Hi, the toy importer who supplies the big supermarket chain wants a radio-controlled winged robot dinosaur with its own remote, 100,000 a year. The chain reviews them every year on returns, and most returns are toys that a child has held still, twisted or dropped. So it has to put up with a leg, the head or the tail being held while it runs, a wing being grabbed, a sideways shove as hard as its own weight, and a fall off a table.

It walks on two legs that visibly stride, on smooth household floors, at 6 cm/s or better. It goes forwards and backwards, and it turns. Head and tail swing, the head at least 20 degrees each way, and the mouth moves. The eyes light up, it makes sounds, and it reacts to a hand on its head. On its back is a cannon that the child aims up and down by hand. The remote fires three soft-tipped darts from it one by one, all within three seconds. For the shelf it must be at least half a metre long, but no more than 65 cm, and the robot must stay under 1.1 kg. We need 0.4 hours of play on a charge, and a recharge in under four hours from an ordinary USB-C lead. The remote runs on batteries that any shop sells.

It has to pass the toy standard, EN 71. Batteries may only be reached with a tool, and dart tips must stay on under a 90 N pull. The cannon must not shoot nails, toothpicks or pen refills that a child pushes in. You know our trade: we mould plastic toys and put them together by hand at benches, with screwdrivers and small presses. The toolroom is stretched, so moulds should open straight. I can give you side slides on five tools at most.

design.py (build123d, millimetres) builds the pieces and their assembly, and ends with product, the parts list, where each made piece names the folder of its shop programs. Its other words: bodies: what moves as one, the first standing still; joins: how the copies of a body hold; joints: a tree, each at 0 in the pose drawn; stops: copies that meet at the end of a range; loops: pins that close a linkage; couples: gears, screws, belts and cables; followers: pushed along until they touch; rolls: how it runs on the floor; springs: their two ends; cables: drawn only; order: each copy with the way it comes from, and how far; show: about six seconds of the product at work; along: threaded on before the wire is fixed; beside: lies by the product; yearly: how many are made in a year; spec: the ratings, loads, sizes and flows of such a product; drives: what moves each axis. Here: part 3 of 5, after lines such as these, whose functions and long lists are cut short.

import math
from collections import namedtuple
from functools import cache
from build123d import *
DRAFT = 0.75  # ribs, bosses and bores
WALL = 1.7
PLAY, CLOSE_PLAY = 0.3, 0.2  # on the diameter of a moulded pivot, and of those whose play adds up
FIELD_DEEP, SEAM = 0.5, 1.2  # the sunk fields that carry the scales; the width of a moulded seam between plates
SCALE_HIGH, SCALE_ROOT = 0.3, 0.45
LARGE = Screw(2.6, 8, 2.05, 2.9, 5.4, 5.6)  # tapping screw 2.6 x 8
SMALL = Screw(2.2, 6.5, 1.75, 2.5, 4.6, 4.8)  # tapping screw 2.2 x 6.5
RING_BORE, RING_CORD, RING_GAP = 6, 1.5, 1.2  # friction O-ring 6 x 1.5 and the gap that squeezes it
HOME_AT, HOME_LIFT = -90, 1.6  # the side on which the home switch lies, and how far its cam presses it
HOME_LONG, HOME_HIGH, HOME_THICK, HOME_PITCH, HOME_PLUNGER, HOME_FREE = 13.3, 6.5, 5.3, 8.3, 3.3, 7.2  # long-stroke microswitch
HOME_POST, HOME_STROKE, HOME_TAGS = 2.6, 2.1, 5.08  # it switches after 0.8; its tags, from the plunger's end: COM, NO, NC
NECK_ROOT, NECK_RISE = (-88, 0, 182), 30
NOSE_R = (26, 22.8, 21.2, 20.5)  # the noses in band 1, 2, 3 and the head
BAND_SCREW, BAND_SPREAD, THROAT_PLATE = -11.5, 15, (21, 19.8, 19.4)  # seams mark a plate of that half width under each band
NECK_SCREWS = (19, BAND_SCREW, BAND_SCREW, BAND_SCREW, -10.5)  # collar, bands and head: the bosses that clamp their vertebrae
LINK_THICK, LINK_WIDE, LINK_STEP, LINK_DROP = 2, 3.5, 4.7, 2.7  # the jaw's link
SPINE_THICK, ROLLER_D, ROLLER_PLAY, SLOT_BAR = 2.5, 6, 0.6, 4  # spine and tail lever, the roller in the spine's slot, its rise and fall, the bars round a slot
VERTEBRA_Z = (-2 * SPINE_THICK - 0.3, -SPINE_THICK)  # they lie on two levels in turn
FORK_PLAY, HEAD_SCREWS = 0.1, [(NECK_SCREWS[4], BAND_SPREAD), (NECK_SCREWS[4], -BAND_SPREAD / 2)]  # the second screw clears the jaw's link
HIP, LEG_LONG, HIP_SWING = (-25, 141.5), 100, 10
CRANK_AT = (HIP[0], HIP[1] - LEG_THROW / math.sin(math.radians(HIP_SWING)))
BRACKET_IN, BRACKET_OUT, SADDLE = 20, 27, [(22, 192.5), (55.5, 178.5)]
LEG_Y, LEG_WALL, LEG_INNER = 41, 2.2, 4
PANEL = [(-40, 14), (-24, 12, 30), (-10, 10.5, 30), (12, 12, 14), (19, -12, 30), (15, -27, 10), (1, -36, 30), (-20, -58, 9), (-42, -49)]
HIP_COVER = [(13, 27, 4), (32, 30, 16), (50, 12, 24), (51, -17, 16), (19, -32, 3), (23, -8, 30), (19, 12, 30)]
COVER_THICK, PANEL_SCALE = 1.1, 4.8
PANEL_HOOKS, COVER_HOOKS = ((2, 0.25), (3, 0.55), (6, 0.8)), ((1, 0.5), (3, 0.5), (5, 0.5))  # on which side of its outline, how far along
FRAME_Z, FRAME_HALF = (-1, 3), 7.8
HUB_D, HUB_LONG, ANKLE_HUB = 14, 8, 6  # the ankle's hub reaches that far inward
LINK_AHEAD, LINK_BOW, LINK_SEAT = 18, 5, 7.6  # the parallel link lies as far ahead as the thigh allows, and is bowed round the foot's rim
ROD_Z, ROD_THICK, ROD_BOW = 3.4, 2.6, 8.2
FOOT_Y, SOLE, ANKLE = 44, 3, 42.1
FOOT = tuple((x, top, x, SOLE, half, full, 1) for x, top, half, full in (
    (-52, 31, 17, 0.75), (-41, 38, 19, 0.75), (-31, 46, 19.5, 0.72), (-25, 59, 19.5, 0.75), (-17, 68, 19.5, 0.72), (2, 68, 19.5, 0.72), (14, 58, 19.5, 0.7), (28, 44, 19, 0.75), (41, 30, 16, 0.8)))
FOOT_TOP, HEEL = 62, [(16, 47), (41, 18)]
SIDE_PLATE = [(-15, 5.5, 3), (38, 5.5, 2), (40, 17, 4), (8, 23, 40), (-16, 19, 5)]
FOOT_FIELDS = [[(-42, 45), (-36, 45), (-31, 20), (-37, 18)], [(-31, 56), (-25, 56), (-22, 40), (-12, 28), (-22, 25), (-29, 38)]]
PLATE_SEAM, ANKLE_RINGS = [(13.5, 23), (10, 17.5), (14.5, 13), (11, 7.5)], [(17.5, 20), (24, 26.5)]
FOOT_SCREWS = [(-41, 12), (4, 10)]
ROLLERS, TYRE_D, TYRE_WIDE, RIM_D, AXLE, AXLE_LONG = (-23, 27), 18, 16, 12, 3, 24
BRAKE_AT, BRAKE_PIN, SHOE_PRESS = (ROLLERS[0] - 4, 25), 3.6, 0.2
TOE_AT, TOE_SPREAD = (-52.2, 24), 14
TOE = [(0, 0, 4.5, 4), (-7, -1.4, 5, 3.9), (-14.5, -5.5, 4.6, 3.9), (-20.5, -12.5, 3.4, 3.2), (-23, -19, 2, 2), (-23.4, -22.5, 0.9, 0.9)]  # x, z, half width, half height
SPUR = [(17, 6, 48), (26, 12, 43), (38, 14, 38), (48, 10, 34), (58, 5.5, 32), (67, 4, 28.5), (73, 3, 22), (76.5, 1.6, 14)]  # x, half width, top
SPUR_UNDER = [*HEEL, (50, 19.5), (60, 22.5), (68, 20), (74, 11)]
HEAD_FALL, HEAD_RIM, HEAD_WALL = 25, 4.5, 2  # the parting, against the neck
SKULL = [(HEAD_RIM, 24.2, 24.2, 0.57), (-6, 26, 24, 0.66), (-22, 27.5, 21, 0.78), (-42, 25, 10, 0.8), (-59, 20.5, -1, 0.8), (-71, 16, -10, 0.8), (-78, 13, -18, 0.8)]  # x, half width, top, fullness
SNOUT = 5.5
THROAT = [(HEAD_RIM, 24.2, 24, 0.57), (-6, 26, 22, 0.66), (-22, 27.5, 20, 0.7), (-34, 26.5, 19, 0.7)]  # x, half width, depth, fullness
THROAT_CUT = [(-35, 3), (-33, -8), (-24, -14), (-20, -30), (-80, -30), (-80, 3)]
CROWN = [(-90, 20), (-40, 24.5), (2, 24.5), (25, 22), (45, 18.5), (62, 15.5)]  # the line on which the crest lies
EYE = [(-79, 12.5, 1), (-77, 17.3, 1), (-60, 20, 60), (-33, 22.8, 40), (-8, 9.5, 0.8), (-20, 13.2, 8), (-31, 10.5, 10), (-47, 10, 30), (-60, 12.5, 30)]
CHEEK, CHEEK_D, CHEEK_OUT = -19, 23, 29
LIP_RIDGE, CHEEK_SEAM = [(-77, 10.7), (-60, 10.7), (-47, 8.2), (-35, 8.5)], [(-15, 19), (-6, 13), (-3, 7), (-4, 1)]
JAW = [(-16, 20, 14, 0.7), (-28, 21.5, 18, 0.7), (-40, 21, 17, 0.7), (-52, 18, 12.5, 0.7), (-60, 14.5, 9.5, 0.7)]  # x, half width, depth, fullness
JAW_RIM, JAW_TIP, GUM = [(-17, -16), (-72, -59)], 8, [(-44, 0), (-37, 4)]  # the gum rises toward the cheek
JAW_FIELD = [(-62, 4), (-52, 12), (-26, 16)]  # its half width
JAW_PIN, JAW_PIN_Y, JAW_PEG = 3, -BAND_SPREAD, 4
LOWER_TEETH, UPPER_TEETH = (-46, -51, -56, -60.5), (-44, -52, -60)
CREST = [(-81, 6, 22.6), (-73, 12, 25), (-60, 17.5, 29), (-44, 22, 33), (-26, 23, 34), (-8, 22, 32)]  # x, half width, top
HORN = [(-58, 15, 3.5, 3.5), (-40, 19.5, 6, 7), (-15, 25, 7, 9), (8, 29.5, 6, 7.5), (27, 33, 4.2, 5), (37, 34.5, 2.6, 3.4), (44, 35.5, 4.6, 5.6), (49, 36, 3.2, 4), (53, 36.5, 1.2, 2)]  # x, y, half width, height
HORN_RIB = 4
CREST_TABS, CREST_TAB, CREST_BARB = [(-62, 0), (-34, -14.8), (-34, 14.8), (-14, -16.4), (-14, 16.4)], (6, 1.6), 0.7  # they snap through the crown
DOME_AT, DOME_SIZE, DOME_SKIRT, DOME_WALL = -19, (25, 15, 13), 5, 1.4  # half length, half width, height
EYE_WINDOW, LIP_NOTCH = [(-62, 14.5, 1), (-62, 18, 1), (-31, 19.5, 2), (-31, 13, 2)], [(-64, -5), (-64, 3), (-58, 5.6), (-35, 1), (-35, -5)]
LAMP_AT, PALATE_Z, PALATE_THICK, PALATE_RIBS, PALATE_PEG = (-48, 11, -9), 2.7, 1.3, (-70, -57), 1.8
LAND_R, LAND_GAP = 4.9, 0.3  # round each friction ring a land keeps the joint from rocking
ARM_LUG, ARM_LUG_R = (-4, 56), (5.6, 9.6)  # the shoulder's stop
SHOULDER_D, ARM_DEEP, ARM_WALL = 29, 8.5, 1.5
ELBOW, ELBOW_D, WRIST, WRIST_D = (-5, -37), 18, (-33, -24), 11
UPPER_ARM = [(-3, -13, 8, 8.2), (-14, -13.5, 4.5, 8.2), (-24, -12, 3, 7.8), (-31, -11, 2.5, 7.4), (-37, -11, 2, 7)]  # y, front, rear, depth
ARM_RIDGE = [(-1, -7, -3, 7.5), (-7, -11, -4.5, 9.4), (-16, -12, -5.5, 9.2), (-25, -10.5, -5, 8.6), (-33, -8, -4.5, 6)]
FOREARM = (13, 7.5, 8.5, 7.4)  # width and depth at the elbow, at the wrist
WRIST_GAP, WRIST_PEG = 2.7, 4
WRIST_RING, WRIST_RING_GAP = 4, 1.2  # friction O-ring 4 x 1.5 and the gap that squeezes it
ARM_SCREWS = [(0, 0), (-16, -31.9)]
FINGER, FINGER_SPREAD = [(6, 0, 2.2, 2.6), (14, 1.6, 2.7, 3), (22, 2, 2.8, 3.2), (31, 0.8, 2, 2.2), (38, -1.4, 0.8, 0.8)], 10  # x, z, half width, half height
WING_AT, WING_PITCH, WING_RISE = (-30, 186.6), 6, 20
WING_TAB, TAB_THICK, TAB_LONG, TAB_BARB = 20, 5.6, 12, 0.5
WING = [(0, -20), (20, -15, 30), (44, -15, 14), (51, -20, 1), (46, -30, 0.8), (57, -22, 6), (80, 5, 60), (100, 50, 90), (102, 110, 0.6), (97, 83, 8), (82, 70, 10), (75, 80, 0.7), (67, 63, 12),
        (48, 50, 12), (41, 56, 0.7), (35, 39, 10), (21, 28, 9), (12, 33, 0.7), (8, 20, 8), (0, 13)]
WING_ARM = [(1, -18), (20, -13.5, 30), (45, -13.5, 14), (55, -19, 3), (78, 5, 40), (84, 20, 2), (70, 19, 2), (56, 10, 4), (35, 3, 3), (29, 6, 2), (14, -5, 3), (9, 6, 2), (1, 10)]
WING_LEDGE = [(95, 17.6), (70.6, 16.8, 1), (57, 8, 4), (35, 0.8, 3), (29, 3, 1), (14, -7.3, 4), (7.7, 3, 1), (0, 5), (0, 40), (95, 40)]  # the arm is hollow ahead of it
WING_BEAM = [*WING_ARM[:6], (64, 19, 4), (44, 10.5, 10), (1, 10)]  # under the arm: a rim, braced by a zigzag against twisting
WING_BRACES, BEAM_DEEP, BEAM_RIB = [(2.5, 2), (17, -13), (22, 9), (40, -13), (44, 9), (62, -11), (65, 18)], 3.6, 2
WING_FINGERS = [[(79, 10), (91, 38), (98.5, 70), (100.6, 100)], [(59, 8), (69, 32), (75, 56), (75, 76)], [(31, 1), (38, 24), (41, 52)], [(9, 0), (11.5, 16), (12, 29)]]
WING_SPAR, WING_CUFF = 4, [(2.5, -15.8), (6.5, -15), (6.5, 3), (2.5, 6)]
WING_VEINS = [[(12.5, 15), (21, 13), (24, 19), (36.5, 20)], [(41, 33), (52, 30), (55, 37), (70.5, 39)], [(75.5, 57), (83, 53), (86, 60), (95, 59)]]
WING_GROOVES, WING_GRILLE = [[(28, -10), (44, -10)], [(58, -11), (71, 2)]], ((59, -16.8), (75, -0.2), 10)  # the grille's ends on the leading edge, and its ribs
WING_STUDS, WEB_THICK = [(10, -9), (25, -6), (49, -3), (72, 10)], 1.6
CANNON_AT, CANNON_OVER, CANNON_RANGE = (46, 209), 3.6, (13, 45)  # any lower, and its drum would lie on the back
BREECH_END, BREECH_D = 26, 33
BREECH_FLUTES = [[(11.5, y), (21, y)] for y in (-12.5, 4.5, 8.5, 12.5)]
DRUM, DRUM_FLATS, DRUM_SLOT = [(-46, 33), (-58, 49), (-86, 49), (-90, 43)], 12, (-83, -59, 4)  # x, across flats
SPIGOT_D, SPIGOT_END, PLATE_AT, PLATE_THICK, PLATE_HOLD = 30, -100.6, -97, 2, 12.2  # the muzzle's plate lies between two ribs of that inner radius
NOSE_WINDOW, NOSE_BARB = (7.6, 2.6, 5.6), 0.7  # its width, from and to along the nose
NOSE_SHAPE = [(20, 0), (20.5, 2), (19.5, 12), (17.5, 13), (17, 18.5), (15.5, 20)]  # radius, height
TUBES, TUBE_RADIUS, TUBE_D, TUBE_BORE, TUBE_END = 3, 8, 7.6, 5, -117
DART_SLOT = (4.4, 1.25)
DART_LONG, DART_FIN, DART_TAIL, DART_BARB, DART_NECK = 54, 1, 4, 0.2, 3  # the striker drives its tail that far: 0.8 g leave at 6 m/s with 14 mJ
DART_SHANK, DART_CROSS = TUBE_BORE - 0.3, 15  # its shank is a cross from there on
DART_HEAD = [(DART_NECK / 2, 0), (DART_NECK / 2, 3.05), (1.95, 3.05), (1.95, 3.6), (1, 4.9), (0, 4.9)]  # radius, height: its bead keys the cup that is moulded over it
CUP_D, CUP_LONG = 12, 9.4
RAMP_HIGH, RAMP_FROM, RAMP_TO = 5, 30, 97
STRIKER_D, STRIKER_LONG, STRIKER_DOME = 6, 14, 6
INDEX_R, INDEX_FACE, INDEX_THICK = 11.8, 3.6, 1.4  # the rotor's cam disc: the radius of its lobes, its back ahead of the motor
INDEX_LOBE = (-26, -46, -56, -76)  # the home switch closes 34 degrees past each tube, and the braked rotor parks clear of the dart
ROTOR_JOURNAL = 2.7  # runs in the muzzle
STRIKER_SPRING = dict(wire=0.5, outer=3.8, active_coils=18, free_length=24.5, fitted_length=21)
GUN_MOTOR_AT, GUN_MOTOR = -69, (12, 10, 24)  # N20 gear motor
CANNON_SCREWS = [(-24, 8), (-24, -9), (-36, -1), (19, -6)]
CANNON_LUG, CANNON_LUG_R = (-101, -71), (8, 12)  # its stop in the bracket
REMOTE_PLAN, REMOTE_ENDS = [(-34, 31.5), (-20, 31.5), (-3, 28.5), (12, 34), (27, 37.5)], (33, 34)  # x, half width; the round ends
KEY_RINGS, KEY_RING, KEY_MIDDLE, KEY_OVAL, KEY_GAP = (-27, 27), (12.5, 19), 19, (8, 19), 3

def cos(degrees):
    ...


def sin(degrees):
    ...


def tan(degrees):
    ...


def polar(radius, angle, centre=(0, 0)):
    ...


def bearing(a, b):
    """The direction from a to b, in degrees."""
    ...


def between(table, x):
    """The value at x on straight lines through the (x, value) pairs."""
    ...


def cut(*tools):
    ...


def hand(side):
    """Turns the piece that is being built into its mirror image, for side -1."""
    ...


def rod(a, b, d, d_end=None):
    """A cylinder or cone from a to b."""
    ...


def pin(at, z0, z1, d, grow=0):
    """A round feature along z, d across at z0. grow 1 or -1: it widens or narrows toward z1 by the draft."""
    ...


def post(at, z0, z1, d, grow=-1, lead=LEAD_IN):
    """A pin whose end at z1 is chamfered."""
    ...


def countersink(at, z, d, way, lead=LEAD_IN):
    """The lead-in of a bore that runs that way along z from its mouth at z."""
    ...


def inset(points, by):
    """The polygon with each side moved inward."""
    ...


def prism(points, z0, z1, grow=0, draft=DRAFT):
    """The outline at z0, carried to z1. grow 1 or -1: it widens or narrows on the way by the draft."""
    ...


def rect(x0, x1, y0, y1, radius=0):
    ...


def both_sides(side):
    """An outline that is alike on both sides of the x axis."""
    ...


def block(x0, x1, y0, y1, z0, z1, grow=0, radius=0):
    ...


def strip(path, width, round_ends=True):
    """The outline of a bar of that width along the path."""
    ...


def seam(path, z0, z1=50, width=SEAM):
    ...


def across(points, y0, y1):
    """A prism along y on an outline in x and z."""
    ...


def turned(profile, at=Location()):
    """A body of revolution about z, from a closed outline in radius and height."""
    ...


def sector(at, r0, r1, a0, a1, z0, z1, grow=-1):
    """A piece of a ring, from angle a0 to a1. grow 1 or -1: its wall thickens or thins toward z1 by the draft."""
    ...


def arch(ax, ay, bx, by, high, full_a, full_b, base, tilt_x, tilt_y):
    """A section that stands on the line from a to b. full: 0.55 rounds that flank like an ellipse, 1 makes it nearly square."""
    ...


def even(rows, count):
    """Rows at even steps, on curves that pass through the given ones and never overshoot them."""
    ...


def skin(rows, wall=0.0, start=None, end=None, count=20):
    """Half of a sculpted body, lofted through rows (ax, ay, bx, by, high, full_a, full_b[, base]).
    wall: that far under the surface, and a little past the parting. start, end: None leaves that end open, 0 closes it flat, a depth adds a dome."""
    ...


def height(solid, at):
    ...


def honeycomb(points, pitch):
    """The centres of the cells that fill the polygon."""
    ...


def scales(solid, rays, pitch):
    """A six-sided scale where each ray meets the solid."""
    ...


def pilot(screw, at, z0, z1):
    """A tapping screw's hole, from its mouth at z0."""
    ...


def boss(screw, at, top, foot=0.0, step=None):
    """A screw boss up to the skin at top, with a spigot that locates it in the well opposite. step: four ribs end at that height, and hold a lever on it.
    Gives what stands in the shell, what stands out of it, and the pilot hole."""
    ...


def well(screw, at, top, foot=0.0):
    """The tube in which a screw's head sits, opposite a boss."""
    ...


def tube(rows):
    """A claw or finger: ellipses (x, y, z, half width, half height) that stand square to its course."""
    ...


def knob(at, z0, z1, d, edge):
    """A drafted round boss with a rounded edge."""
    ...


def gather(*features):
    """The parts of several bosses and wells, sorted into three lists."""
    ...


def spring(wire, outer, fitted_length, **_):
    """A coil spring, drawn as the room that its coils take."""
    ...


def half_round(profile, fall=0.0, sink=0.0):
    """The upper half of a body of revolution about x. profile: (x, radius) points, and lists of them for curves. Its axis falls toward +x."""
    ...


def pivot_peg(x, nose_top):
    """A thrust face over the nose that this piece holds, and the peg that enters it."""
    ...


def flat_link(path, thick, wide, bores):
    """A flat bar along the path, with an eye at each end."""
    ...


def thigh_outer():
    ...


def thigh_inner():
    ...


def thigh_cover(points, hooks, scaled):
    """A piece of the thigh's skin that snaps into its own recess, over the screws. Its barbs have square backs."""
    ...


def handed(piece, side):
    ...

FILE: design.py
def brake_rod_long():
    return CRANK_AT[1] - (HIP[1] - LEG_LONG) + ANKLE - BRAKE_AT[1]


def make_brake_rod():
    """From the crank pin to the brake, bowed round the ankle's post."""
    long = brake_rod_long()
    return flat_link([(0, 0), (0, 42 - long), (ROD_BOW, 27 - long), (ROD_BOW, 7 - long), (0, -long)], ROD_THICK, 4, [LARGE.boss + PLAY, BRAKE_PIN + PLAY])


def make_brake_lever():
    """Its shoe presses the front tyre while the crank pin is in the lower half of its turn."""
    half, reach, shoe = (FRAME_Z[1] - FRAME_Z[0]) / 2, -BRAKE_AT[0], (ROLLERS[0] - BRAKE_AT[0], TYRE_D + 2 - SHOE_PRESS - BRAKE_AT[1])
    with BuildPart() as lever:
        add([prism(strip([(0, 0), (reach, 0)], 5.4), -half, half), pin((0, 0), -half, half, 8.6), prism(strip([(shoe[0], -1), shoe], 4), -half, half)])
        add([post((reach, 0), 0, s * (half + ROD_THICK + 0.7), BRAKE_PIN, 0, 0.3) for s in (-1, 1)])
        cut(pin((0, 0), -9, 9, LARGE.boss + PLAY))
    return lever.part


# ---------------------------------------------------------------- feet

def foot_skin(wall=0.0):
    (x0, y0), (x1, y1) = HEEL
    slope = prism(inset([(x0 - 6.5, y0 + 15), (x0, y0), (x1 + 5, y1 - 5.8), (70, 12), (70, 90), (x0 - 6.5, 90)], -wall), -3, 40, 1)
    return skin(FOOT, wall, 0, 0, 20).cut(slope)


@cache
def foot_outside():
    outer, raised = foot_skin(), skin(FOOT, -0.9, 0, 0, 20)
    with BuildPart() as outside:
        add(outer)
        cut(*Compound([prism(p, 0.6, 40, 1) for p in FOOT_FIELDS]).cut(skin(FOOT, FIELD_DEEP, 0, 0, 20)).solids())
        rings = [pin((0, ANKLE - 1), 12, 30, out).cut(pin((0, ANKLE - 1), 0, 40, inner)) for inner, out in ANKLE_RINGS]
        add([relief & raised for relief in (prism(inset(SIDE_PLATE, 0.6), 12, 30).cut(seam(PLATE_SEAM, 11, 31)), *rings)])
        add([knob(at, height(outer, at) - 4, height(outer, at) + high, d, edge) for at, d, high, edge in (((0, ANKLE), 13, 1.8, 1.6), ((-2, ANKLE + 10), 7, 1.9, 2), ((-15, 12), 10, 2.6, 2.4), ((-46, 21), 8, 1.6, 1.8))])
    return outside.part


def foot_openings(outer_half):
    """The notches in each half's rim: for the rollers, the claws' tab, the spur's fin, and the way of frame and brake rod."""
    low, high = (LEG_Y - FOOT_Y + z for z in FRAME_Z)
    return [*(pin((x, TYRE_D / 2), -1, TYRE_WIDE / 2 + 0.8, TYRE_D + 2, -1) for x in ROLLERS), block(TOE_AT[0] - 1, TOE_AT[0] + 4, TOE_AT[1] - 2.6, TOE_AT[1] + 2.6, -1, 6.2, -1),
            block(26.9, 35.1, 20, 40, -1, 1.6), block(5, 20, FOOT_TOP - 15, FOOT_TOP + 3, -1, high + ROD_THICK + 1 if outer_half else 0.6 - low)]


@cache
def foot_half(outer_half):
    """The outer half has the posts and bosses, the inner their sockets and the screws' wells."""
    outside, low, high = foot_outside(), *(LEG_Y - FOOT_Y + z for z in FRAME_Z)
    stands, juts, holes = gather(*((boss if outer_half else well)(SMALL, at, 18) for at in FOOT_SCREWS))
    roof = lambda at: height(foot_skin(), at) - WALL - 0.5
    for at, hub in (((0, ANKLE), low - ANKLE_HUB), ((-LINK_AHEAD, ANKLE), low), (BRAKE_AT, low)):
        if outer_half:
            stands.append(pin(at, high + 0.2, 30, 6.8, 1))
            juts.append(post(at, high + 1, hub - 3, LARGE.boss + 0.1))
            holes.append(pin(at, hub - 4, roof(at), 3.2, -1))
        else:
            stands.append(pin(at, 0.2 - hub, 30, 8.2, 1))
            holes.append(pin(at, 0, roof(at), LARGE.boss + 0.2, -1))
    stands += [pin((x, TYRE_D / 2), TYRE_WIDE / 2 + 1.3, 30, 6, 1) for x in ROLLERS] + [pin((TOE_AT[0] + 7, TOE_AT[1]), 6.2, 30, 6.6, 1)]
    stands += [block(x - 1.5, x + 1.5, SOLE, y, z, 30, 1) for x, y, z in [(x, TYRE_D / 2, TYRE_WIDE / 2 + 1.6) for x in ROLLERS] + [(*FOOT_SCREWS[1], 0.5)]]  # webs to the sole
    holes += [pin((x, TYRE_D / 2), 0, AXLE_LONG / 2 + 0.4, AXLE + 0.05) for x in ROLLERS] + [pin((TOE_AT[0] + 7, TOE_AT[1]), 6, 10.5, 4.2, -1)]
    holes += [pin(at, 9, roof(at), d, -1) for at, d in (*(((x, TYRE_D / 2), 2.4) for x in ROLLERS), ((TOE_AT[0] + 7, TOE_AT[1]), 3.6))]  # cored to the wall
    holes += [*foot_openings(outer_half), block(-40, 30, FOOT_TOP, 90, -1, 40, 1)]
    if outer_half:
        stands.append(block(-1, 1, BRAKE_AT[1] - 8, BRAKE_AT[1] + 8, high + ROD_THICK + 1, 30, 1))  # keeps the brake rod on its pin
    with BuildPart() as half:
        add(outside)
        cut(foot_skin(WALL).cut(*stands))
        if juts:
            add(juts)
        cut(*holes)
    return half.part


def make_toe_claws():
    with BuildPart() as claws:
        add(tube([(0, 0, 0, 16, 4.3), (-5, 0, -0.4, 15.5, 4.3), (-10, 0, -2.2, 13, 3), (-13, 0, -4, 9, 1.2)]))
        add([tube([(x - 0.5, s * TOE_SPREAD * (0.68 + 0.1 * min(k, 3)), z, *size) for k, (x, z, *size) in enumerate(TOE)]) for s in (-1, 0, 1)])
        add([block(-1, 10, -6, 6, -2.5, 2.5), rod((7, -10, 0), (7, 10, 0), 4)])  # tab and pegs
    return claws.part


def lengthwise(rows, base):
    """Rows for a body along x that is alike on both sides: from (x, half width, top[, fullness]), standing on z = base(x)."""
    return tuple((x, half, x, -half, top - base(x), *(rest or [0.58]) * 2, base(x)) for x, half, top, *rest in rows)


def under(line, reach=60):
    """All that lies below a line in x and z."""
    return across([(line[0][0] - 20, line[0][1]), *line, (line[-1][0] + 20, line[-1][1]), (line[-1][0] + 20, -100), (line[0][0] - 20, -100)], -reach, reach)


def make_heel_spur():
    rows = lengthwise(SPUR, lambda x: between([(17, 38), (38, 14), (58, 20), (76.5, 8)], x))
    with BuildPart() as spur:
        add(skin(rows, 0, None, None, 16))
        cut(skin(rows[1:5], 3, None, None, 8).cut(block(27, 35, -1.5, 1.5, 0, 60)), under([(x + 0.25, z + 0.25) for x, z in SPUR_UNDER]))
        fin = [(x, between(HEEL, x) + dz) for x, dz in ((27, -2.9), (35, -2.9), (35, -5), (27, -5))]
        add([across([(27, 38), (35, 32), *fin[2:]], -1.5, 1.5), across(fin, -2.5, 2.5)])  # a beaded fin between the foot's halves
    return spur.part


def make_roller():
    half = TYRE_WIDE / 2
    with BuildPart() as roller:
        add([pin((0, 0), -half, half, RIM_D - 0.1, 1), pin((0, 0), -half - 1, half + 1, 5.8)])
        cut(*(turned([(3.15, s), (4.4, s), (4.6, s * (half + 0.5)), (3, s * (half + 0.5))]) for s in (-1, 1)))  # cored to a web
        cut(*(pin((0, 0), 0, s * (half + 2), AXLE + 0.16, 1) for s in (-1, 1)))
    return roller.part


def make_tyre():
    """It is stretched by 5% over its roller."""
    half, bore = TYRE_WIDE / 2, RIM_D / 2 - 0.25
    with BuildPart() as tyre:
        add(turned([(bore, -half), (TYRE_D / 2, -half, 1), (TYRE_D / 2, half, 1), (bore, half)]))
    return tyre.part


def make_left_thigh_outer():
    return handed(thigh_outer(), 1)


def make_left_thigh_inner():
    return handed(thigh_inner(), -1)


def make_left_thigh_panel():
    return handed(thigh_cover(tuple(PANEL), PANEL_HOOKS, True), 1)


def make_left_hip_cover():
    return handed(thigh_cover(tuple(HIP_COVER), COVER_HOOKS, False), 1)


def make_left_foot_outer():
    return handed(foot_half(True), 1)


def make_left_foot_inner():
    return handed(foot_half(False), -1)


def make_right_thigh_outer():
    return handed(thigh_outer(), -1)


def make_right_thigh_inner():
    return handed(thigh_inner(), 1)


def make_right_thigh_panel():
    return handed(thigh_cover(tuple(PANEL), PANEL_HOOKS, True), -1)


def make_right_hip_cover():
    return handed(thigh_cover(tuple(HIP_COVER), COVER_HOOKS, False), -1)


def make_right_foot_outer():
    return handed(foot_half(True), -1)


def make_right_foot_inner():
    return handed(foot_half(False), 1)


# ---------------------------------------------------------------- head

LEVEL = Rot(0, -NECK_RISE, 0)  # the head's level frame, in the neck's


def lip(x):
    """The height of the head's parting."""
    return (x - HEAD_RIM) * tan(HEAD_FALL)


def crown(x):
    return between(CROWN, x)


def over(line, reach=60):
    """All that lies above a line in x and z."""
    return under([(x, -z) for x, z in line], reach).mirror(Plane.XY)


def oval(at, half_long, half_wide, z0, z1, grow=0):
    more = grow * tan(DRAFT) * abs(z1 - z0)
    return Solid.make_loft([Wire([Edge.make_ellipse(half_long + d, half_wide + d, Plane((*at, z)))]) for z, d in ((z0, 0), (z1, more))], ruled=True)


def skull_skin(wall=0.0):
    return skin(lengthwise(SKULL, lip), wall, None, SNOUT, 20)

def throat_skin(wall=0.0):
    return skin(lengthwise([(x, half, depth - lip(x), full) for x, half, depth, full in THROAT], lambda x: -lip(x)), wall, None, None, 10)


def cheeks(up):
    """Half of each round cheek, and the notches in which the jaw's pegs turn. up: 1 on the skull, -1 on the throat."""
    r, z, out = CHEEK_D / 2, up * lip(CHEEK), CHEEK_OUT
    disc = turned([(0, out - 9), (r + 0.3, out - 9), (r, out - 0.6, 0.8), (r - 2.4, out - 0.6), (r - 2.8, out - 1.2), (r - 4.4, out - 1.2), (r - 5.2, out + 1.6, 3.4), (0, out + 1.6)])
    beyond = under([(x, up * lip(x)) for x in (-60, 20)])
    bore, reach = JAW_PEG + PLAY, out - 1
    notch = rod((CHEEK, -reach, z), (CHEEK, reach, z), bore).fuse(block(CHEEK - bore / 2, CHEEK + bore / 2, -reach, reach, z - 3, z))
    return [disc.moved(Pos(CHEEK, 0, z) * Rot(90 * s, 0, 0)).cut(beyond) for s in (-1, 1)], notch


def eye_field(by, y0, y1):
    return across(inset(EYE, -by), y0, y1).moved(LEVEL)


def make_skull():
    discs, notch = cheeks(1)
    stands, juts, holes = gather(*(boss(SMALL, at, 14, VERTEBRA_Z[0], VERTEBRA_Z[0] + SPINE_THICK) for at in HEAD_SCREWS))
    (x, y, z), ledge = LAMP_AT, PALATE_Z + PALATE_THICK
    stands += pivot_peg(0, NOSE_R[3]) + [block(x - 3.6, x + 3.6, *sorted((s * (y + 1), s * (y + 2.3))), z - 2, 20, 1) for s in (-1, 1)]  # the lamps' forks
    stands += [block(at - 0.6, at + 0.6, -30, 30, lip(at), 20, 1).cut(under([(u, lip(u) + ledge / cos(HEAD_FALL)) for u in (-90, 0)])) for at in PALATE_RIBS]  # ribs for the palate
    juts += [post((at, 0), 12 + lip(at), lip(at) + PALATE_Z / cos(HEAD_FALL), PALATE_PEG, 0, 0.3) & skull_skin(1) for at in PALATE_RIBS]
    slots = [(LEVEL * Pos(u, v, crown(u) - HEAD_WALL / 2)).position for u, v in CREST_TABS]
    long, wide = (CREST_TAB[0] + 0.2) * cos(NECK_RISE) + HEAD_WALL * sin(NECK_RISE), CREST_TAB[1] + 0.2
    holes += [block(p.X - long / 2, p.X + long / 2, p.Y - wide / 2, p.Y + wide / 2, p.Z - 3.4, p.Z + 3.4) for p in slots]
    fork = rod((x, -y - 3, z), (x, y + 3, z), 3.06).fuse(block(x - 1.53, x + 1.53, -y - 3, y + 3, z - 3, z))
    with BuildPart() as skull:
        add(skull_skin())
        cut(over(CROWN).moved(LEVEL), *Compound([eye_field(0.1, *span) for span in ((5, 40), (-40, -5))]).cut(skull_skin(0.9)).solids())
        flanks = lambda path, width: [across(strip(path, width), *span).moved(LEVEL) for span in ((5, 40), (-40, -5))]
        cut(*Compound(flanks(CHEEK_SEAM, SEAM)).cut(skull_skin(FIELD_DEEP)).solids())
        add([*discs, *(ridge & skull_skin(-0.8) for ridge in flanks(LIP_RIDGE, 2.2))])
        cut(skull_skin(HEAD_WALL).cut(over([(u, v - HEAD_WALL) for u, v in CROWN]).moved(LEVEL), *stands))
        add(juts)
        cut(*holes, notch, fork, across(LIP_NOTCH, -40, 40).moved(LEVEL), *(across(EYE_WINDOW, *span).moved(LEVEL) for span in ((y + 4, 40), (-40, -y - 4))))
        cut(pin((-21, 0), 10, 30, 2.6))  # the touch foil's wire
    return skull.part


def make_throat():
    discs, notch = cheeks(-1)
    peg, level = (NECK_SCREWS[4], -BAND_SPREAD), -VERTEBRA_Z[0]
    stands, _, holes = gather(*(well(SMALL, at, 28, level) for at in HEAD_SCREWS))
    stands.append(prism(strip([peg, HEAD_SCREWS[1]], 3.4, False), level + 0.4, 36, 1))
    with BuildPart() as throat:
        add([throat_skin(), *discs])
        cut(throat_skin(HEAD_WALL).cut(*stands, *pivot_peg(0, NOSE_R[3]), pin(peg, level, 36, SMALL.boss + 1, 1)))
        add([*(pin(at, level, 12, SMALL.well + 2.3, 1) for at in HEAD_SCREWS), pin(peg, level, 12, SMALL.boss + 0.9, 1), post(peg, level + 1, level - SPINE_THICK, SMALL.boss + 0.03, lead=0.3)])
        holes.append(pin(peg, level - SPINE_THICK - 1, 18, 2.6, -1))
        cut(*holes, notch, across(THROAT_CUT, -40, 40).moved(LEVEL).mirror(Plane.XY))
        hand(-1)
    return throat.part


def eye_strip(side):
    """Drawn as seen from the side, level."""
    view = Plane.XZ.location.inverse() * LEVEL.inverse()
    with BuildPart() as lens:
        add((eye_field(0, -40, -5) & skull_skin(-0.25)).moved(view))
        cut(skull_skin(0.85).moved(view))
        hand(side)
    return lens.part


def make_left_eye_strip():
    return eye_strip(1)


def make_right_eye_strip():
    return eye_strip(-1)


def tooth(at, z, high, d=3.2):
    return rod((*at, z - 0.6), (*at, z + high), d, 1)


def make_palate():
    """Drawn along the parting, from the head's rim, with its teeth up."""
    half = lambda x: between([row[:2] for row in SKULL], x) - HEAD_WALL - 1.3
    along = lambda x: (x - HEAD_RIM) / cos(HEAD_FALL) + PALATE_Z * tan(HEAD_FALL)
    edge = [(along(x), half(x), 3) for x in (-40, -59, -71, -78)]
    with BuildPart() as palate:
        add(prism(both_sides(edge), 0, PALATE_THICK))
        add([tooth((along(x), s * (half(x) - 2.2)), PALATE_THICK, PALATE_Z + 3.6, 3.8) for x in UPPER_TEETH for s in (-1, 1)])
        add([prism(strip([(along(x), -9), (along(x), 9)], 1.6), 1, PALATE_THICK + 0.7) for x in (-50, -56, -62, -68)])
        cut(*(prism(strip([(along(x), 0), (along(x) + PALATE_THICK * tan(HEAD_FALL), 0)], PALATE_PEG + 0.4), -1, 3) for x in PALATE_RIBS))  # the skull's pegs pass aslant
    return palate.part


def jaw_rim(x):
    """The height of the jaw's rim, with the jaw drawn upside down."""
    return -between(JAW_RIM, x)


def jaw_skin(wall=0.0):
    return skin(lengthwise([(x, half, jaw_rim(x) + depth, full) for x, half, depth, full in JAW], lambda x: jaw_rim(x) - GUM[1][1]), wall, 0, JAW_TIP, 16)


def make_jaw():
    half, pivot, post = lambda x: between([row[:2] for row in JAW], x), -lip(CHEEK), (CHEEK, JAW_PIN_Y)
    wide, shoulder = half(CHEEK) + 0.7, SKULL[2][1] - HEAD_WALL - 0.7
    section = [(wide - 2.8, pivot - 3.2), (wide - 0.05, pivot - 3.2), (wide, pivot), (wide - 0.1, pivot + 6), (wide - 2.95, pivot + 6)]
    plates = [prism([(s * y, z) for y, z in section], CHEEK - 4, CHEEK + 2.6).moved(Plane.YZ.location) for s in (-1, 1)]
    with BuildPart() as jaw:
        add(jaw_skin())
        add(scales(jaw_skin(), [((*c, 100), (0, 0, -1)) for c in honeycomb(both_sides(JAW_FIELD), PANEL_SCALE)], PANEL_SCALE))
        cut(jaw_skin(WALL + 0.6).cut(*(block(CHEEK - 4.1, 0, *sorted((s * (wide - 3 - 2 * (s < 0)), s * 30)), 0, 60, 1) for s in (-1, 1)), pin(post, 0, 60, JAW_PIN + 1.4, 1)), under([(-100, jaw_rim(-100)), *((x, jaw_rim(x) - rise) for x, rise in GUM), (-38, 0)]))
        add([*plates, pin(post, LINK_DROP + 0.9, pivot + 6, JAW_PIN + 1.3, 1), pin(post, LINK_DROP + 2, -2.5, JAW_PIN + 0.05, -1)])
        add([rod((CHEEK, s * (wide - 1), pivot), (CHEEK, s * out, pivot), d) for s in (-1, 1) for out, d in ((shoulder, JAW_PEG + 1.2), (CHEEK_OUT - 1.4, JAW_PEG))])
        cut(*(pin((CHEEK + 5.6, y), pivot + 7, 40, SMALL.well + 3, 1) for _, y in HEAD_SCREWS))  # clears the throat's screws when it gapes
        spots = [(x, s * (half(x) - 1.5)) for x in LOWER_TEETH for s in (-1, 1)] + [(JAW[-1][0] - JAW_TIP + 2.9, y) for y in (-7.5, 7.5)]
        add([rod((*at, jaw_rim(at[0]) + 1), (*at, jaw_rim(at[0]) - 3.6), 2.5, 1) for at in spots])
        hand(-1)
    return jaw.part


def crest_skin(wall=0.0):
    return skin(lengthwise([(*row, 0.5) for row in CREST], lambda x: crown(x) - 1), wall, 2.5, 0, 16)


def horn(side, wall=0.0):
    """With wall: the groove that cores it out from below."""
    rows = [(x, side * y + half - wall, x, side * y - half + wall, high + 1.8 - 0.8 * wall, 0.6, 0.6, crown(x) - 1.8 - wall / 4) for x, y, half, high in (HORN[1:5] if wall else HORN)]
    if wall:
        return Solid.make_loft([arch(*r, 0, 0) for r in rows])
    rings = even(rows, 4 * round((HORN[-1][0] - HORN[0][0]) / HORN_RIB) + 1)
    slim = lambda r, by: (r[0], r[1] - by, r[2], r[3] + by, r[4] - by, *r[5:])
    return Solid.make_loft([arch(*slim(r, 0.5 * (k % 4 == 0)), 0, 0) for k, r in enumerate(rings) if k % 4 in (0, 3)], ruled=True)


def crest_tab():
    (long, thick), catch = CREST_TAB, -HEAD_WALL - 0.3
    side = [(thick / 2 - 0.05, 1.2), (thick / 2 - 0.05, catch), (thick / 2 + CREST_BARB, catch), (thick / 2 + CREST_BARB, catch - 0.5), (0.4, catch - 2.8)]
    return prism(side + [(-y, z) for y, z in side[::-1]], -long, long).moved(Plane.YZ.location) & block(-long / 2, long / 2, -5, 5, 1.2, -6, -1)


def make_crest():
    (long, wide, _), at, low = DOME_SIZE, (DOME_AT, 0), crown(DOME_AT) - 3
    cells = [c for c in honeycomb([(-78, -5), (-62, -11), (-46, -13), (-46, 13), (-62, 11), (-78, 5)], PANEL_SCALE)]
    with BuildPart() as crest:
        add(crest_skin())
        add([horn(s) for s in (-1, 1)])
        add(scales(crest_skin(), [((*c, 80), (0, 0, -1)) for c in cells], PANEL_SCALE))
        cut(crest_skin(2).cut(oval(at, long + 2.4, wide + 6, low, 50, 1), block(-90, DOME_AT, -0.8, 0.8, low - 5, 50, 1)))
        cut(*(horn(s, 2.6) for s in (-1, 1)))
        cut(under(CROWN), oval(at, long + 0.3, wide + 0.3, low, 50, 1))  # its opening locates the dome
        add([crest_tab().moved(Pos(x, y, crown(x))) for x, y in CREST_TABS])
    return crest.part


def dome_skin(wall=0.0):
    long, wide, high = (v - wall for v in DOME_SIZE)
    with BuildLine(Plane.XZ, mode=Mode.PRIVATE) as section:
        EllipticalCenterArc((0, DOME_SKIRT), wide - 0.2, high - DOME_SKIRT, start_angle=0, arc_size=90)
        Polyline((wide - 0.2, DOME_SKIRT), (wide, -wall), (0, -wall), (0, high))
    return Solid.revolve(Face(section.wire()), 360, Axis.Z).transform_geometry(Matrix([[long / wide, 0, 0, 0], [0, 1, 0, 0], [0, 0, 1, 0]]))


def make_touch_dome():
    with BuildPart() as dome:
        add(dome_skin())
        cut(dome_skin(DOME_WALL))
    return dome.part


# ---------------------------------------------------------------- arms, wings

def upright(rows):
    """Rows for a body along y, from (y, front, rear, depth)."""
    return tuple((front, y, rear, y, deep, 0.6, 0.6) for y, front, rear, deep in rows)


def land(at, z, radius):
    return turned([(LAND_R, z - 1), (radius + 0.15, z - 1), (radius + 0.1, z + RING_GAP - LAND_GAP), (LAND_R + 0.05, z + RING_GAP - LAND_GAP)], Pos(*at))


def arm_skin(wall=0.0):
    way, (w0, d0, w1, d1) = bearing(ELBOW, WRIST), FOREARM
    ends = [(ELBOW, w0, d0), (polar(17, way, ELBOW), (w0 + w1) / 2 + 0.5, d0), (polar(-5.5 if wall else -0.5, way, WRIST), w1, d1)]
    forearm = tuple((*polar(w / 2, way + 90, at), *polar(w / 2, way - 90, at), d, 0.6, 0.6) for at, w, d in ends)
    joints = [((0, 0), SHOULDER_D, ARM_DEEP, 4.6 + wall / 2), (ELBOW, ELBOW_D, ARM_DEEP - 0.1, 6.5)] + [(WRIST, WRIST_D, ARM_DEEP, 4.9)] * (not wall)
    return skin(upright(UPPER_ARM), wall, None, None, 8).fuse(skin(forearm, wall, None, None, 5), *(knob(at, -0.4 * wall, deep - wall, d - 2 * wall, edge - wall) for at, d, deep, edge in joints))


@cache
def arm_half(outer_half):
    """One screw enters from each side. The inner half has the shoulder's trunnion, land and stop lug."""
    stands, juts, holes = gather(*((well if outer_half == (k == 0) else boss)(SMALL, at, 5.9) for k, at in enumerate(ARM_SCREWS)))
    stands.append(pin((0, 0), 4, 9, LARGE.boss + 0.4, 1))
    end = ARM_DEEP + RING_GAP + 5.05
    with BuildPart() as half:
        add(arm_skin())
        if outer_half:
            add(skin(upright(ARM_RIDGE), 0, None, None, 9))
        cut(arm_skin(ARM_WALL).cut(*stands, prism(strip([polar(s * 8, bearing(ELBOW, WRIST) + 90, ARM_SCREWS[1]) for s in (-1, 1)], 4.4, False), 0.3, 12, 1)))
        add(juts)
        if not outer_half:
            add([post((0, 0), ARM_DEEP - 1, end, LARGE.boss + 0.1), sector((0, 0), *ARM_LUG_R, *ARM_LUG, ARM_DEEP - 1, ARM_DEEP + RING_GAP + 2.2), land((0, 0), ARM_DEEP, ARM_LUG_R[1])])
            holes.append(pilot(LARGE, (0, 0), end, end - LARGE.length - 0.6))
        else:
            holes.append(pin(WRIST, 0, WRIST_GAP + WRIST_RING_GAP, WRIST_RING + 2 * RING_CORD + 0.4))
        cut(*holes, pin(WRIST, -1, WRIST_GAP, WRIST_D + 3), pin(WRIST, 0, WRIST_GAP + 3.4, WRIST_PEG + 0.2))
    return half.part


def make_left_arm_outer():
    return handed(arm_half(True), 1)


def make_left_arm_inner():
    return handed(arm_half(False), -1)


def make_right_arm_outer():
    return handed(arm_half(True), -1)


def make_right_arm_inner():
    return handed(arm_half(False), 1)


def make_hand():
    """An O-ring presses its hub against the inner half of the arm, so that it stays where it is set."""
    half = WRIST_GAP - 0.1
    with BuildPart() as claws:
        add([rod((0, -half, 0), (0, half, 0), WRIST_D - 2), rod((0, 0.02 - WRIST_GAP, 0), (0, WRIST_GAP - 0.02, 0), WRIST_D - 3.8), rod((0, -half - 3.2, 0), (0, half + 3.2, 0), WRIST_PEG - 0.1)])
        add(tube([(2, 0, 0, half - 0.2, 3), (6.5, 0, 0.1, half, 2.9), (10, 0, 0.8, 5.6, 2.8), (15, 0, 1.7, 7.5, 2.4), (17.5, 0, 1.9, 6, 1.2)]))
        add([tube([(x + 3 * (k == 0), s * FINGER_SPREAD * min(0.25 + 0.3 * k, 1.1), z + 0.6 * (k == 0), *size) for k, (x, z, *size) in enumerate(FINGER)]) for s in (-1, 0, 1)])
    return claws.part


def spread(points):
    """The wing's outline is given in plan; the wing rises."""
    return [(p[0] / cos(WING_RISE), *p[1:]) for p in points]


@cache
def wing():
    """The left wing, flat. Its tab has two prongs that snap behind the torso's sleeve; a pull of 30 N draws it out again."""
    arm, beam, top, half, end = spread(WING_ARM), spread(WING_BEAM), 3.8, WING_TAB / 2 - 0.05, -TAB_LONG - 0.1
    edge = [(2.6, half), (end, half), (end - TAB_BARB, half + TAB_BARB), (end - 1, half + TAB_BARB), (end - 2.6, half - 0.4)]
    tab = prism(edge + [(x, -y) for x, y in edge[::-1]], 0.05 - TAB_THICK / 2, TAB_THICK / 2 - 0.05)
    tab = tab.cut(*(prism(rect(end - 4, -1.5, *sorted((s * (half - 3.1), s * (half - 1.8)))), -3, 3, 1) for s in (-1, 1)))
    braces = [prism(strip(pair, BEAM_RIB, False), -BEAM_DEEP - 2, top, 1) for pair in zip(spread(WING_BRACES), spread(WING_BRACES[1:]))]
    pocket = prism([(max(x, 4), y, max((*r, 0)[0] - BEAM_RIB, 0)) for x, y, *r in inset(beam, BEAM_RIB)], -BEAM_DEEP - 1, top - WEB_THICK, -1, 2)
    with BuildPart() as sail:
        add(prism(spread([(x + 0.9 * (x == 0), *rest) for x, *rest in WING]), -WEB_THICK / 2, WEB_THICK / 2))
        add([prism(arm, 0, top, -1, 7), prism(beam, 0, -BEAM_DEEP, -1, 3)])
        add([prism(strip(spread(path), 2.6, False), 0, 2.3, -1, 8) for path in WING_FINGERS])
        add([prism(strip(spread(WING_FINGERS[0][:3]), WING_SPAR, False), 0, z, -1, 8) for z in (3, -3.2)] + [prism(strip(spread(WING_FINGERS[0][1:]), 2.6, False), 0, -2.4, -1, 8)])
        (a, b), count = spread(WING_GRILLE[:2]), WING_GRILLE[2]
        ribs = [[polar(out, bearing(a, b) - 90, polar(k * math.dist(a, b) / (count - 1), bearing(a, b), a)) for out in (-1.5, 1.3)] for k in range(count)]
        add([prism(strip(rib, 1.1, False), 0, z, -1) for rib in ribs for z in (2.6, -2.6)])
        add([prism(spread(WING_CUFF), top - 0.5, top + 0.8, -1, 7), *(prism(strip(spread(path), 0.9, False), 0, WEB_THICK / 2 + SCALE_HIGH, -1, 8) for path in WING_VEINS)])
        cut(*(prism(strip(spread(path), 3), top - FIELD_DEEP, top + 1, 1) for path in WING_GROOVES))
        cut(*pocket.cut(prism(spread(WING_LEDGE), -WEB_THICK / 2, top, 1, 2), *braces).solids(), *(pin(at, -5, 6, 3.2) for at in spread(WING_STUDS)))
        add(tab.moved(Rot(0, WING_RISE, 0)))
    return sail.part


def make_left_wing():
    return handed(wing(), 1)


def make_right_wing():
    return handed(wing(), -1)


# ---------------------------------------------------------------- cannon: x back along the barrel, y up, z outward

def drum_skin(wall=0.0):
    """Half of the twelve-sided drum; the flats at the parting are crowned, to draw."""
    def section(x, flats):
        corners = [polar(flats / 2 / cos(180 / DRUM_FLATS), (k + 0.5) * 360 / DRUM_FLATS) for k in range(DRUM_FLATS // 2)]
        return Wire.make_polygon([(x, y, z) for y, z in [(flats / 2 + 0.2, -wall / 2), *corners, (-flats / 2 - 0.2, -wall / 2)]])
    rows = [(x + wall * (k == len(DRUM) - 1), flats - 2.2 * wall) for k, (x, flats) in enumerate(DRUM)]
    return Solid.make_loft([section(*row) for row in rows], ruled=True).cut(block(PLATE_AT, rows[-1][0], -40, 40, -1, 40, 1))


def cannon_skin(wall=0.0):
    r, (x0, flats) = BREECH_D / 2 - wall, DRUM[0]
    neck = flats / 2 - 0.9 - wall
    breech = [(SPIGOT_END - wall, SPIGOT_D / 2 - wall), (x0 - 4, SPIGOT_D / 2 - wall), (x0 - 3, neck), (x0 + 2, neck), (x0 + 3.5, r), (-17 - wall / 2, r), (-16 - wall / 2, r - 0.8), (BREECH_END - 4 - wall / 2, r - 0.8),
              (BREECH_END - 0.4 - wall, r - 4.2), (BREECH_END - wall, 3)]
    return half_round(breech, 0, wall).fuse(drum_skin(wall), knob((0, -CANNON_OVER), -wall / 2, BRACKET_IN - RING_GAP - wall, 28 - 2 * wall, 2 - wall))


def cannon_openings():
    """The notches in each half's rim: two of the drum's slots, and the way of the motor's wires."""
    (x0, x1, slot), r = DRUM_SLOT, DRUM[1][1] / 2
    return [*(block(x0, x1, *sorted((s * (r - 4), s * (r + 2))), -1, slot / 2) for s in (-1, 1)), rod((-6, -12, 0), (-9, -24, 0), 4)]


def index_switch_place():
    """The cannon's home switch lies across the parting, over the motor, its plunger toward the rotor's disc."""
    return Plane((GUN_MOTOR_AT - INDEX_FACE + 0.05 + HOME_FREE, INDEX_R + HOME_PLUNGER, HOME_THICK / 2), x_dir=(0, -1, 0), z_dir=(0, 0, -1)).location


def nose_barb():
    """A lug on the spigot. The nose springs oval over it, and it catches in the nose's window."""
    (wide, z0, z1), base, r = NOSE_WINDOW, DRUM[-1][0], NOSE_SHAPE[1][0] - 2.3
    ramp = half_round([(base - z1, r - 0.5), (base - z0 - 0.8, r + NOSE_BARB), (base, r + NOSE_BARB)])
    return block(base - z1 + 0.2, base - z0 - 0.03, 0.3 - wide / 2, wide / 2 - 0.3, SPIGOT_D / 2 - 1.2, r + 2, -1) & ramp


def cannon_half(side):
    outer, pivot, (wide, thick, long) = cannon_skin(), (0, -CANNON_OVER), GUN_MOTOR
    stands, juts, holes = gather(*((well if side > 0 else boss)(SMALL, at, height(outer, at)) for at in CANNON_SCREWS))
    front, rear, pad, end = GUN_MOTOR_AT, GUN_MOTOR_AT + long, BRACKET_IN - RING_GAP, BRACKET_OUT - 2.95
    stands += [block(x - 1.1, x + 1.1, -9.5, 9.5, 0, 40, 1) for x in (front + 0.1, rear - 0.1)]  # the motor's cradle
    holes += [block(front - 0.05, rear + 0.05, -wide / 2 - 0.05, wide / 2 + 0.05, -1, thick / 2 + 0.05), block(front - 3, rear + 3, -4.7, 4.7, -1, 3)]
    (x0, x1, slot), r = DRUM_SLOT, DRUM[1][1] / 2
    holes += [block(x0, x1, s * r / 2 - slot * cos(30) / 2, s * r / 2 + slot * cos(30) / 2, r - 10, 40, 1) for s in (-1, 1)]
    holes += [pilot(LARGE, pivot, end, pad - 3.4), *cannon_openings()]
    out, muzzle = SPIGOT_D / 2 - 1, Pos(PLATE_AT, 0) * Rot(0, -90, 0)  # the groove for the muzzle's plate, and its key
    stands += [turned([(PLATE_HOLD, z0), (out, z0 + 0.3 * s), (out, z1 - 0.3 * s), (PLATE_HOLD, z1)], muzzle) for z0, z1, s in ((-0.05, -1.2, 1), (PLATE_THICK + 0.05, PLATE_AT - SPIGOT_END - 0.4, -1))]
    stands += [block(PLATE_AT - PLATE_THICK - 0.4, PLATE_AT + 0.4, -1.1, 1.1, PLATE_HOLD + 0.1, out, 1)] * (side < 0)
    x, y, _ = index_switch_place().position  # the home switch's seat
    stands += [block(x - ahead, x + 3, y0, y1, 1, 40, 1) for ahead, y0, y1 in ((HOME_HIGH - 1.5, y - HOME_LONG / 2 - 1.4, y - HOME_LONG / 2 + 1.1), (3, y + HOME_PITCH / 2 - 2.6, y + HOME_LONG / 2 + 1.6))]
    holes += [block(x - HOME_HIGH + 1, x + 1.55, y - HOME_LONG / 2 - 0.05, y + HOME_LONG / 2 + 0.05, -1, HOME_THICK / 2 + 0.05)]
    holes += [pin((x, y + HOME_PITCH / 2), 0, 9.5, HOME_POST + 0.2, -1)] + [pin((x, y - HOME_PITCH / 2), 0, HOME_THICK / 2 + 1.8, HOME_POST + 0.1)] * (side < 0)
    with BuildPart() as half:
        add(outer)
        cut(*Compound([seam(path, 3, 30, 2) for path in BREECH_FLUTES]).cut(cannon_skin(FIELD_DEEP)).solids())
        cut(cannon_skin(WALL).cut(*stands, pin(pivot, pad - 4.6, 30, LARGE.boss, 1)))
        add([*juts, post(pivot, pad - 1, end, LARGE.boss + 0.1), sector(pivot, *CANNON_LUG_R, *CANNON_LUG, pad - 1, BRACKET_IN + 2.6), land(pivot, pad, CANNON_LUG_R[1]), nose_barb()])
        cut(*holes)
        hand(side)
    return half.part


def make_cannon_left():
    return cannon_half(1)


def make_cannon_right():
    return cannon_half(-1)


def nose_windows():
    wide, z0, z1 = NOSE_WINDOW
    return [block(-wide / 2, wide / 2, *sorted((s * (SPIGOT_D / 2 + 2), s * 60)), z0, z1) for s in (-1, 1)]


def make_cannon_nose():
    mouth, top, (r, low), (r_high, high) = TUBE_RADIUS + TUBE_D / 2 + 0.6, NOSE_SHAPE[-1][1], *NOSE_SHAPE[1:3]
    with BuildPart() as nose:
        add(turned([*NOSE_SHAPE, (mouth + 0.2, top), (mouth, top - WALL), (SPIGOT_D / 2 - 0.1, top - WALL - 1), (SPIGOT_D / 2 + 0.1, high), (SPIGOT_D / 2 + 0.9, high - 0.6), (r_high - WALL, high - 1.4), (r - 2.2, 0)]))
        add([block(SPIGOT_D / 2 + 0.25, r - 1.6, -0.55, 0.55, 1.2, high - 0.1, 1).rotate(Axis.Z, 45 + k * 90) for k in range(4)])  # ribs that centre it
        add([rod((*polar(r - 0.7, turn), low), (*polar(r_high - 0.65, turn), high - 0.5), 2.2, 2) for turn in ((k + 0.5) * 360 / DRUM_FLATS for k in range(DRUM_FLATS))])
        cut(*nose_windows())
    return nose.part


def ramp(turn):
    """A face cam behind the muzzle plate, between two tubes."""
    steps = [(turn + RAMP_FROM + (RAMP_TO - RAMP_FROM) * k / 6, RAMP_HIGH * k / 6) for k in range(7)]
    return Solid.make_loft([Wire.make_polygon([(*polar(TUBE_RADIUS + dr, a), z) for dr, z in ((-2.1, 1), (2.1, 1), (1.9, -rise - 0.02), (-1.9, -rise - 0.02))]) for a, rise in steps])


def make_muzzle():
    """z runs forward from the back of its plate, whose rim is trapped between the cannon's halves."""
    long, places, (slot, slit), rim = PLATE_AT - TUBE_END, [k * 360 / TUBES + 90 for k in range(TUBES)], DART_SLOT, SPIGOT_D / 2 - WALL - 0.15
    floor = rect(TUBE_RADIUS - slot / 2, TUBE_RADIUS + slot / 2, -slit / 2, slit / 2)
    funnel = prism(inset(floor, -0.5), PLATE_THICK + 0.1, PLATE_THICK - 0.9, -1, 30) & pin((TUBE_RADIUS, 0), 0, 5, TUBE_BORE - 0.05)
    with BuildPart() as muzzle:
        add(turned([(0, 0), (PLATE_HOLD - 0.1, 0), (rim, 0.18), (rim, PLATE_THICK - 0.18), (PLATE_HOLD - 0.1, PLATE_THICK), (0, PLATE_THICK)]))
        add([pin(polar(TUBE_RADIUS, a), 1, long, TUBE_D + 0.4, -1) for a in places] + [pin((0, 0), 1, long - 5, 5.2, -1)])
        add([ramp(a) for a in places])
        cut(*(pin(polar(TUBE_RADIUS, a), PLATE_THICK, long + 1, TUBE_BORE, 1) for a in places), *(tool.rotate(Axis.Z, a) for a in places for tool in (prism(floor, -1, 3), funnel)))
        cut(pin((0, 0), -1, 4.5, ROTOR_JOURNAL + 0.4), countersink((0, 0), 0, ROTOR_JOURNAL + 0.4, 1), block(-SPIGOT_D, 0.2 - PLATE_HOLD, -1.2, 1.2, -1, 3))
    return muzzle.part


def make_dart():
    """x runs forward from its split tail, whose barbs catch behind the muzzle's plate while its shoulders lie on the tube's mouth."""
    blade, bore, wide, shoulder, half = DART_SLOT[0] / 2 - 0.1, DART_SHANK / 2, TUBE_D / 2 - 0.6, DART_TAIL + PLATE_AT - TUBE_END, DART_FIN / 2
    shank, barb = [(DART_CROSS, bore), (shoulder, bore), (shoulder, wide), (DART_LONG, wide)], blade + 0.1 + DART_BARB
    with BuildPart() as dart:
        add(prism(both_sides([(0, blade - 0.4), (DART_TAIL - 1.3, barb), (DART_TAIL + 0.3, blade), (DART_CROSS - 2, blade), *shank]), -half, half))
        add(across(both_sides([(DART_CROSS - 2, 0.3), *((x, min(y, 3)) for x, y in shank)]), -half, half))
        add(turned([(0, -1), (2.6, -1), (2.6, 0), *DART_HEAD], Pos(DART_LONG, 0) * Rot(0, 90, 0)))
        cut(block(-1, DART_CROSS - 3, -0.8, 0.8, -2, 2, radius=0.7))
    return dart.part


def make_dart_cup():
    """A soft suction cup. It is moulded over the dart's head and bonds to it."""
    r = CUP_D / 2
    with BuildPart() as cup:
        add(turned([(2.9, 0), (3.1, 6), (r, CUP_LONG - 0.8), (r, CUP_LONG), (r - 0.5, CUP_LONG), (2, 7, 3), (0, 7), *DART_HEAD[::-1]]))
    return cup.part


def striker_tip():
    return GUN_MOTOR_AT - PLATE_AT


def index_lobe(turn):
    """A face cam on the back of the rotor's disc."""
    steps = [(a + (b - a) * k / 2, u + (v - u) * k / 2) for a, b, u, v in zip(INDEX_LOBE, INDEX_LOBE[1:], (0, 1, 1), (1, 1, 0)) for k in (0, 1)] + [(INDEX_LOBE[-1], 0)]
    section = lambda a, rise: Wire.make_polygon([(*polar(INDEX_R + dr, turn + a), z) for dr, z in ((-1.4, INDEX_FACE + 0.5), (1.4, INDEX_FACE + 0.5), (1.3, INDEX_FACE - rise), (-1.3, INDEX_FACE - rise))])
    return Solid.make_loft([section(a, 0.02 + share * (HOME_LIFT - 0.1)) for a, share in steps], ruled=True)


def make_striker_rotor():
    """z runs forward from the motor's face. It carries the striker over the ramps, stops on the shaft's end, and has a journal in the muzzle."""
    at, floor, plate, disc = (TUBE_RADIUS, 0), striker_tip() - 2 - STRIKER_SPRING["fitted_length"], striker_tip(), INDEX_FACE + INDEX_THICK / 2
    top = plate - RAMP_HIGH - 0.5
    with BuildPart() as rotor:
        add([pin((0, 0), INDEX_FACE, INDEX_FACE + INDEX_THICK, 2 * INDEX_R + 3.2), *(index_lobe(k * 360 / TUBES) for k in range(TUBES))])
        add([pin((0, 0), disc, 1.4, 6.6, -1), pin((0, 0), disc, 11.5, 6.6, -1), pin(at, disc, top, STRIKER_D + 2.9, -1), block(1, TUBE_RADIUS, -1, 1, disc, top - 1, -1)])
        add([pin((0, 0), 11, plate - 0.5, 4.6, -1), post((0, 0), plate - 1, plate + 4, ROTOR_JOURNAL + 0.06)])
        cut(pin(at, floor, top + 1, STRIKER_D + 0.2, 1).cut(post(at, 0, floor + 5, 2.5)), countersink(at, top, STRIKER_D + 0.6, -1, 0.3))
        cut(pin((0, 0), 0, 10, 2.96).cut(block(-2, 2, 1, 2, -1, 13)), rod((0, 0, 1.3), (0, 0, 2.3), 3.9, 1.9))
    return rotor.part


def make_striker():
    """z runs forward from its open end."""
    r = STRIKER_D / 2 - 0.15
    with BuildPart() as striker:
        with BuildSketch(Plane.XZ):
            with BuildLine():
                flank_line = Polyline((0, STRIKER_LONG), (0, 0), (STRIKER_D / 2, 0), (r, STRIKER_LONG - STRIKER_DOME + math.sqrt(STRIKER_DOME ** 2 - r * r)))
                RadiusArc(flank_line @ 1, (0, STRIKER_LONG), -STRIKER_DOME)
            make_face()
        revolve(axis=Axis.Z)
        cut(pin((0, 0), STRIKER_LONG - 2, -1, STRIKER_SPRING["outer"] + 0.1, 1))
    return striker.part


def make_striker_spring():
    return spring(**STRIKER_SPRING)


# ---------------------------------------------------------------- remote

def remote_skin(high, full, wall=0.0):
    return skin(lengthwise([(x, half, high, full) for x, half in REMOTE_PLAN], lambda x: 0), wall, *REMOTE_ENDS, 30)

def key_shapes(grow=0.0):
    """The twelve keys: each one's outline, and the place of its switch."""
    (inner, outer), gap, r, keys = (KEY_RING[0] - grow, KEY_RING[1] + grow), KEY_GAP / 2 - grow, KEY_MIDDLE / 2 + grow, []
    for x in KEY_RINGS:
        for turn in range(45, 360, 90):
            with BuildSketch(mode=Mode.PRIVATE) as key:
                with Locations((x, 0)):
                    half = 45 - math.degrees((KEY_GAP + KEY_RING[1] - KEY_RING[0]) / sum(KEY_RING))
                    SlotArc(Edge.make_three_point_arc(*(polar((inner + outer) / 2, turn + s * half) for s in (-1, 0, 1))), outer - inner)
            keys.append((key.face(), polar(sum(KEY_RING) / 2, turn, (x, 0))))
    keys.append((Face(Wire.make_circle(r, Plane((KEY_RINGS[0], 0, 0)))), (KEY_RINGS[0], 0)))
    for s in (-1, 1):
        a, b = ((KEY_RINGS[1] + s * (gap - 0.4), t * math.sqrt(r * r - (gap - 0.4) ** 2)) for t in (-1, 1))
        keys.append((Face(Wire([Edge.make_line(a, b), Edge.make_three_point_arc(b, (KEY_RINGS[1] + s * r, 0), a)])), (KEY_RINGS[1] + s * 5, 0)))
    keys.append((Face(Wire([Edge.make_ellipse(KEY_OVAL[0] / 2 + grow, KEY_OVAL[1] / 2 + grow)])), (0, 0)))
    return keys


def key_blocks(grow, z0, z1, narrow):
    """The keys' outlines from z0 to z1, where they are smaller by narrow."""
    return [Solid.make_loft([a.outer_wire().moved(Pos(0, 0, z0)), b.outer_wire().moved(Pos(0, 0, z1))], ruled=True) for (a, _), (b, _) in zip(key_shapes(grow), key_shapes(grow - narrow))]
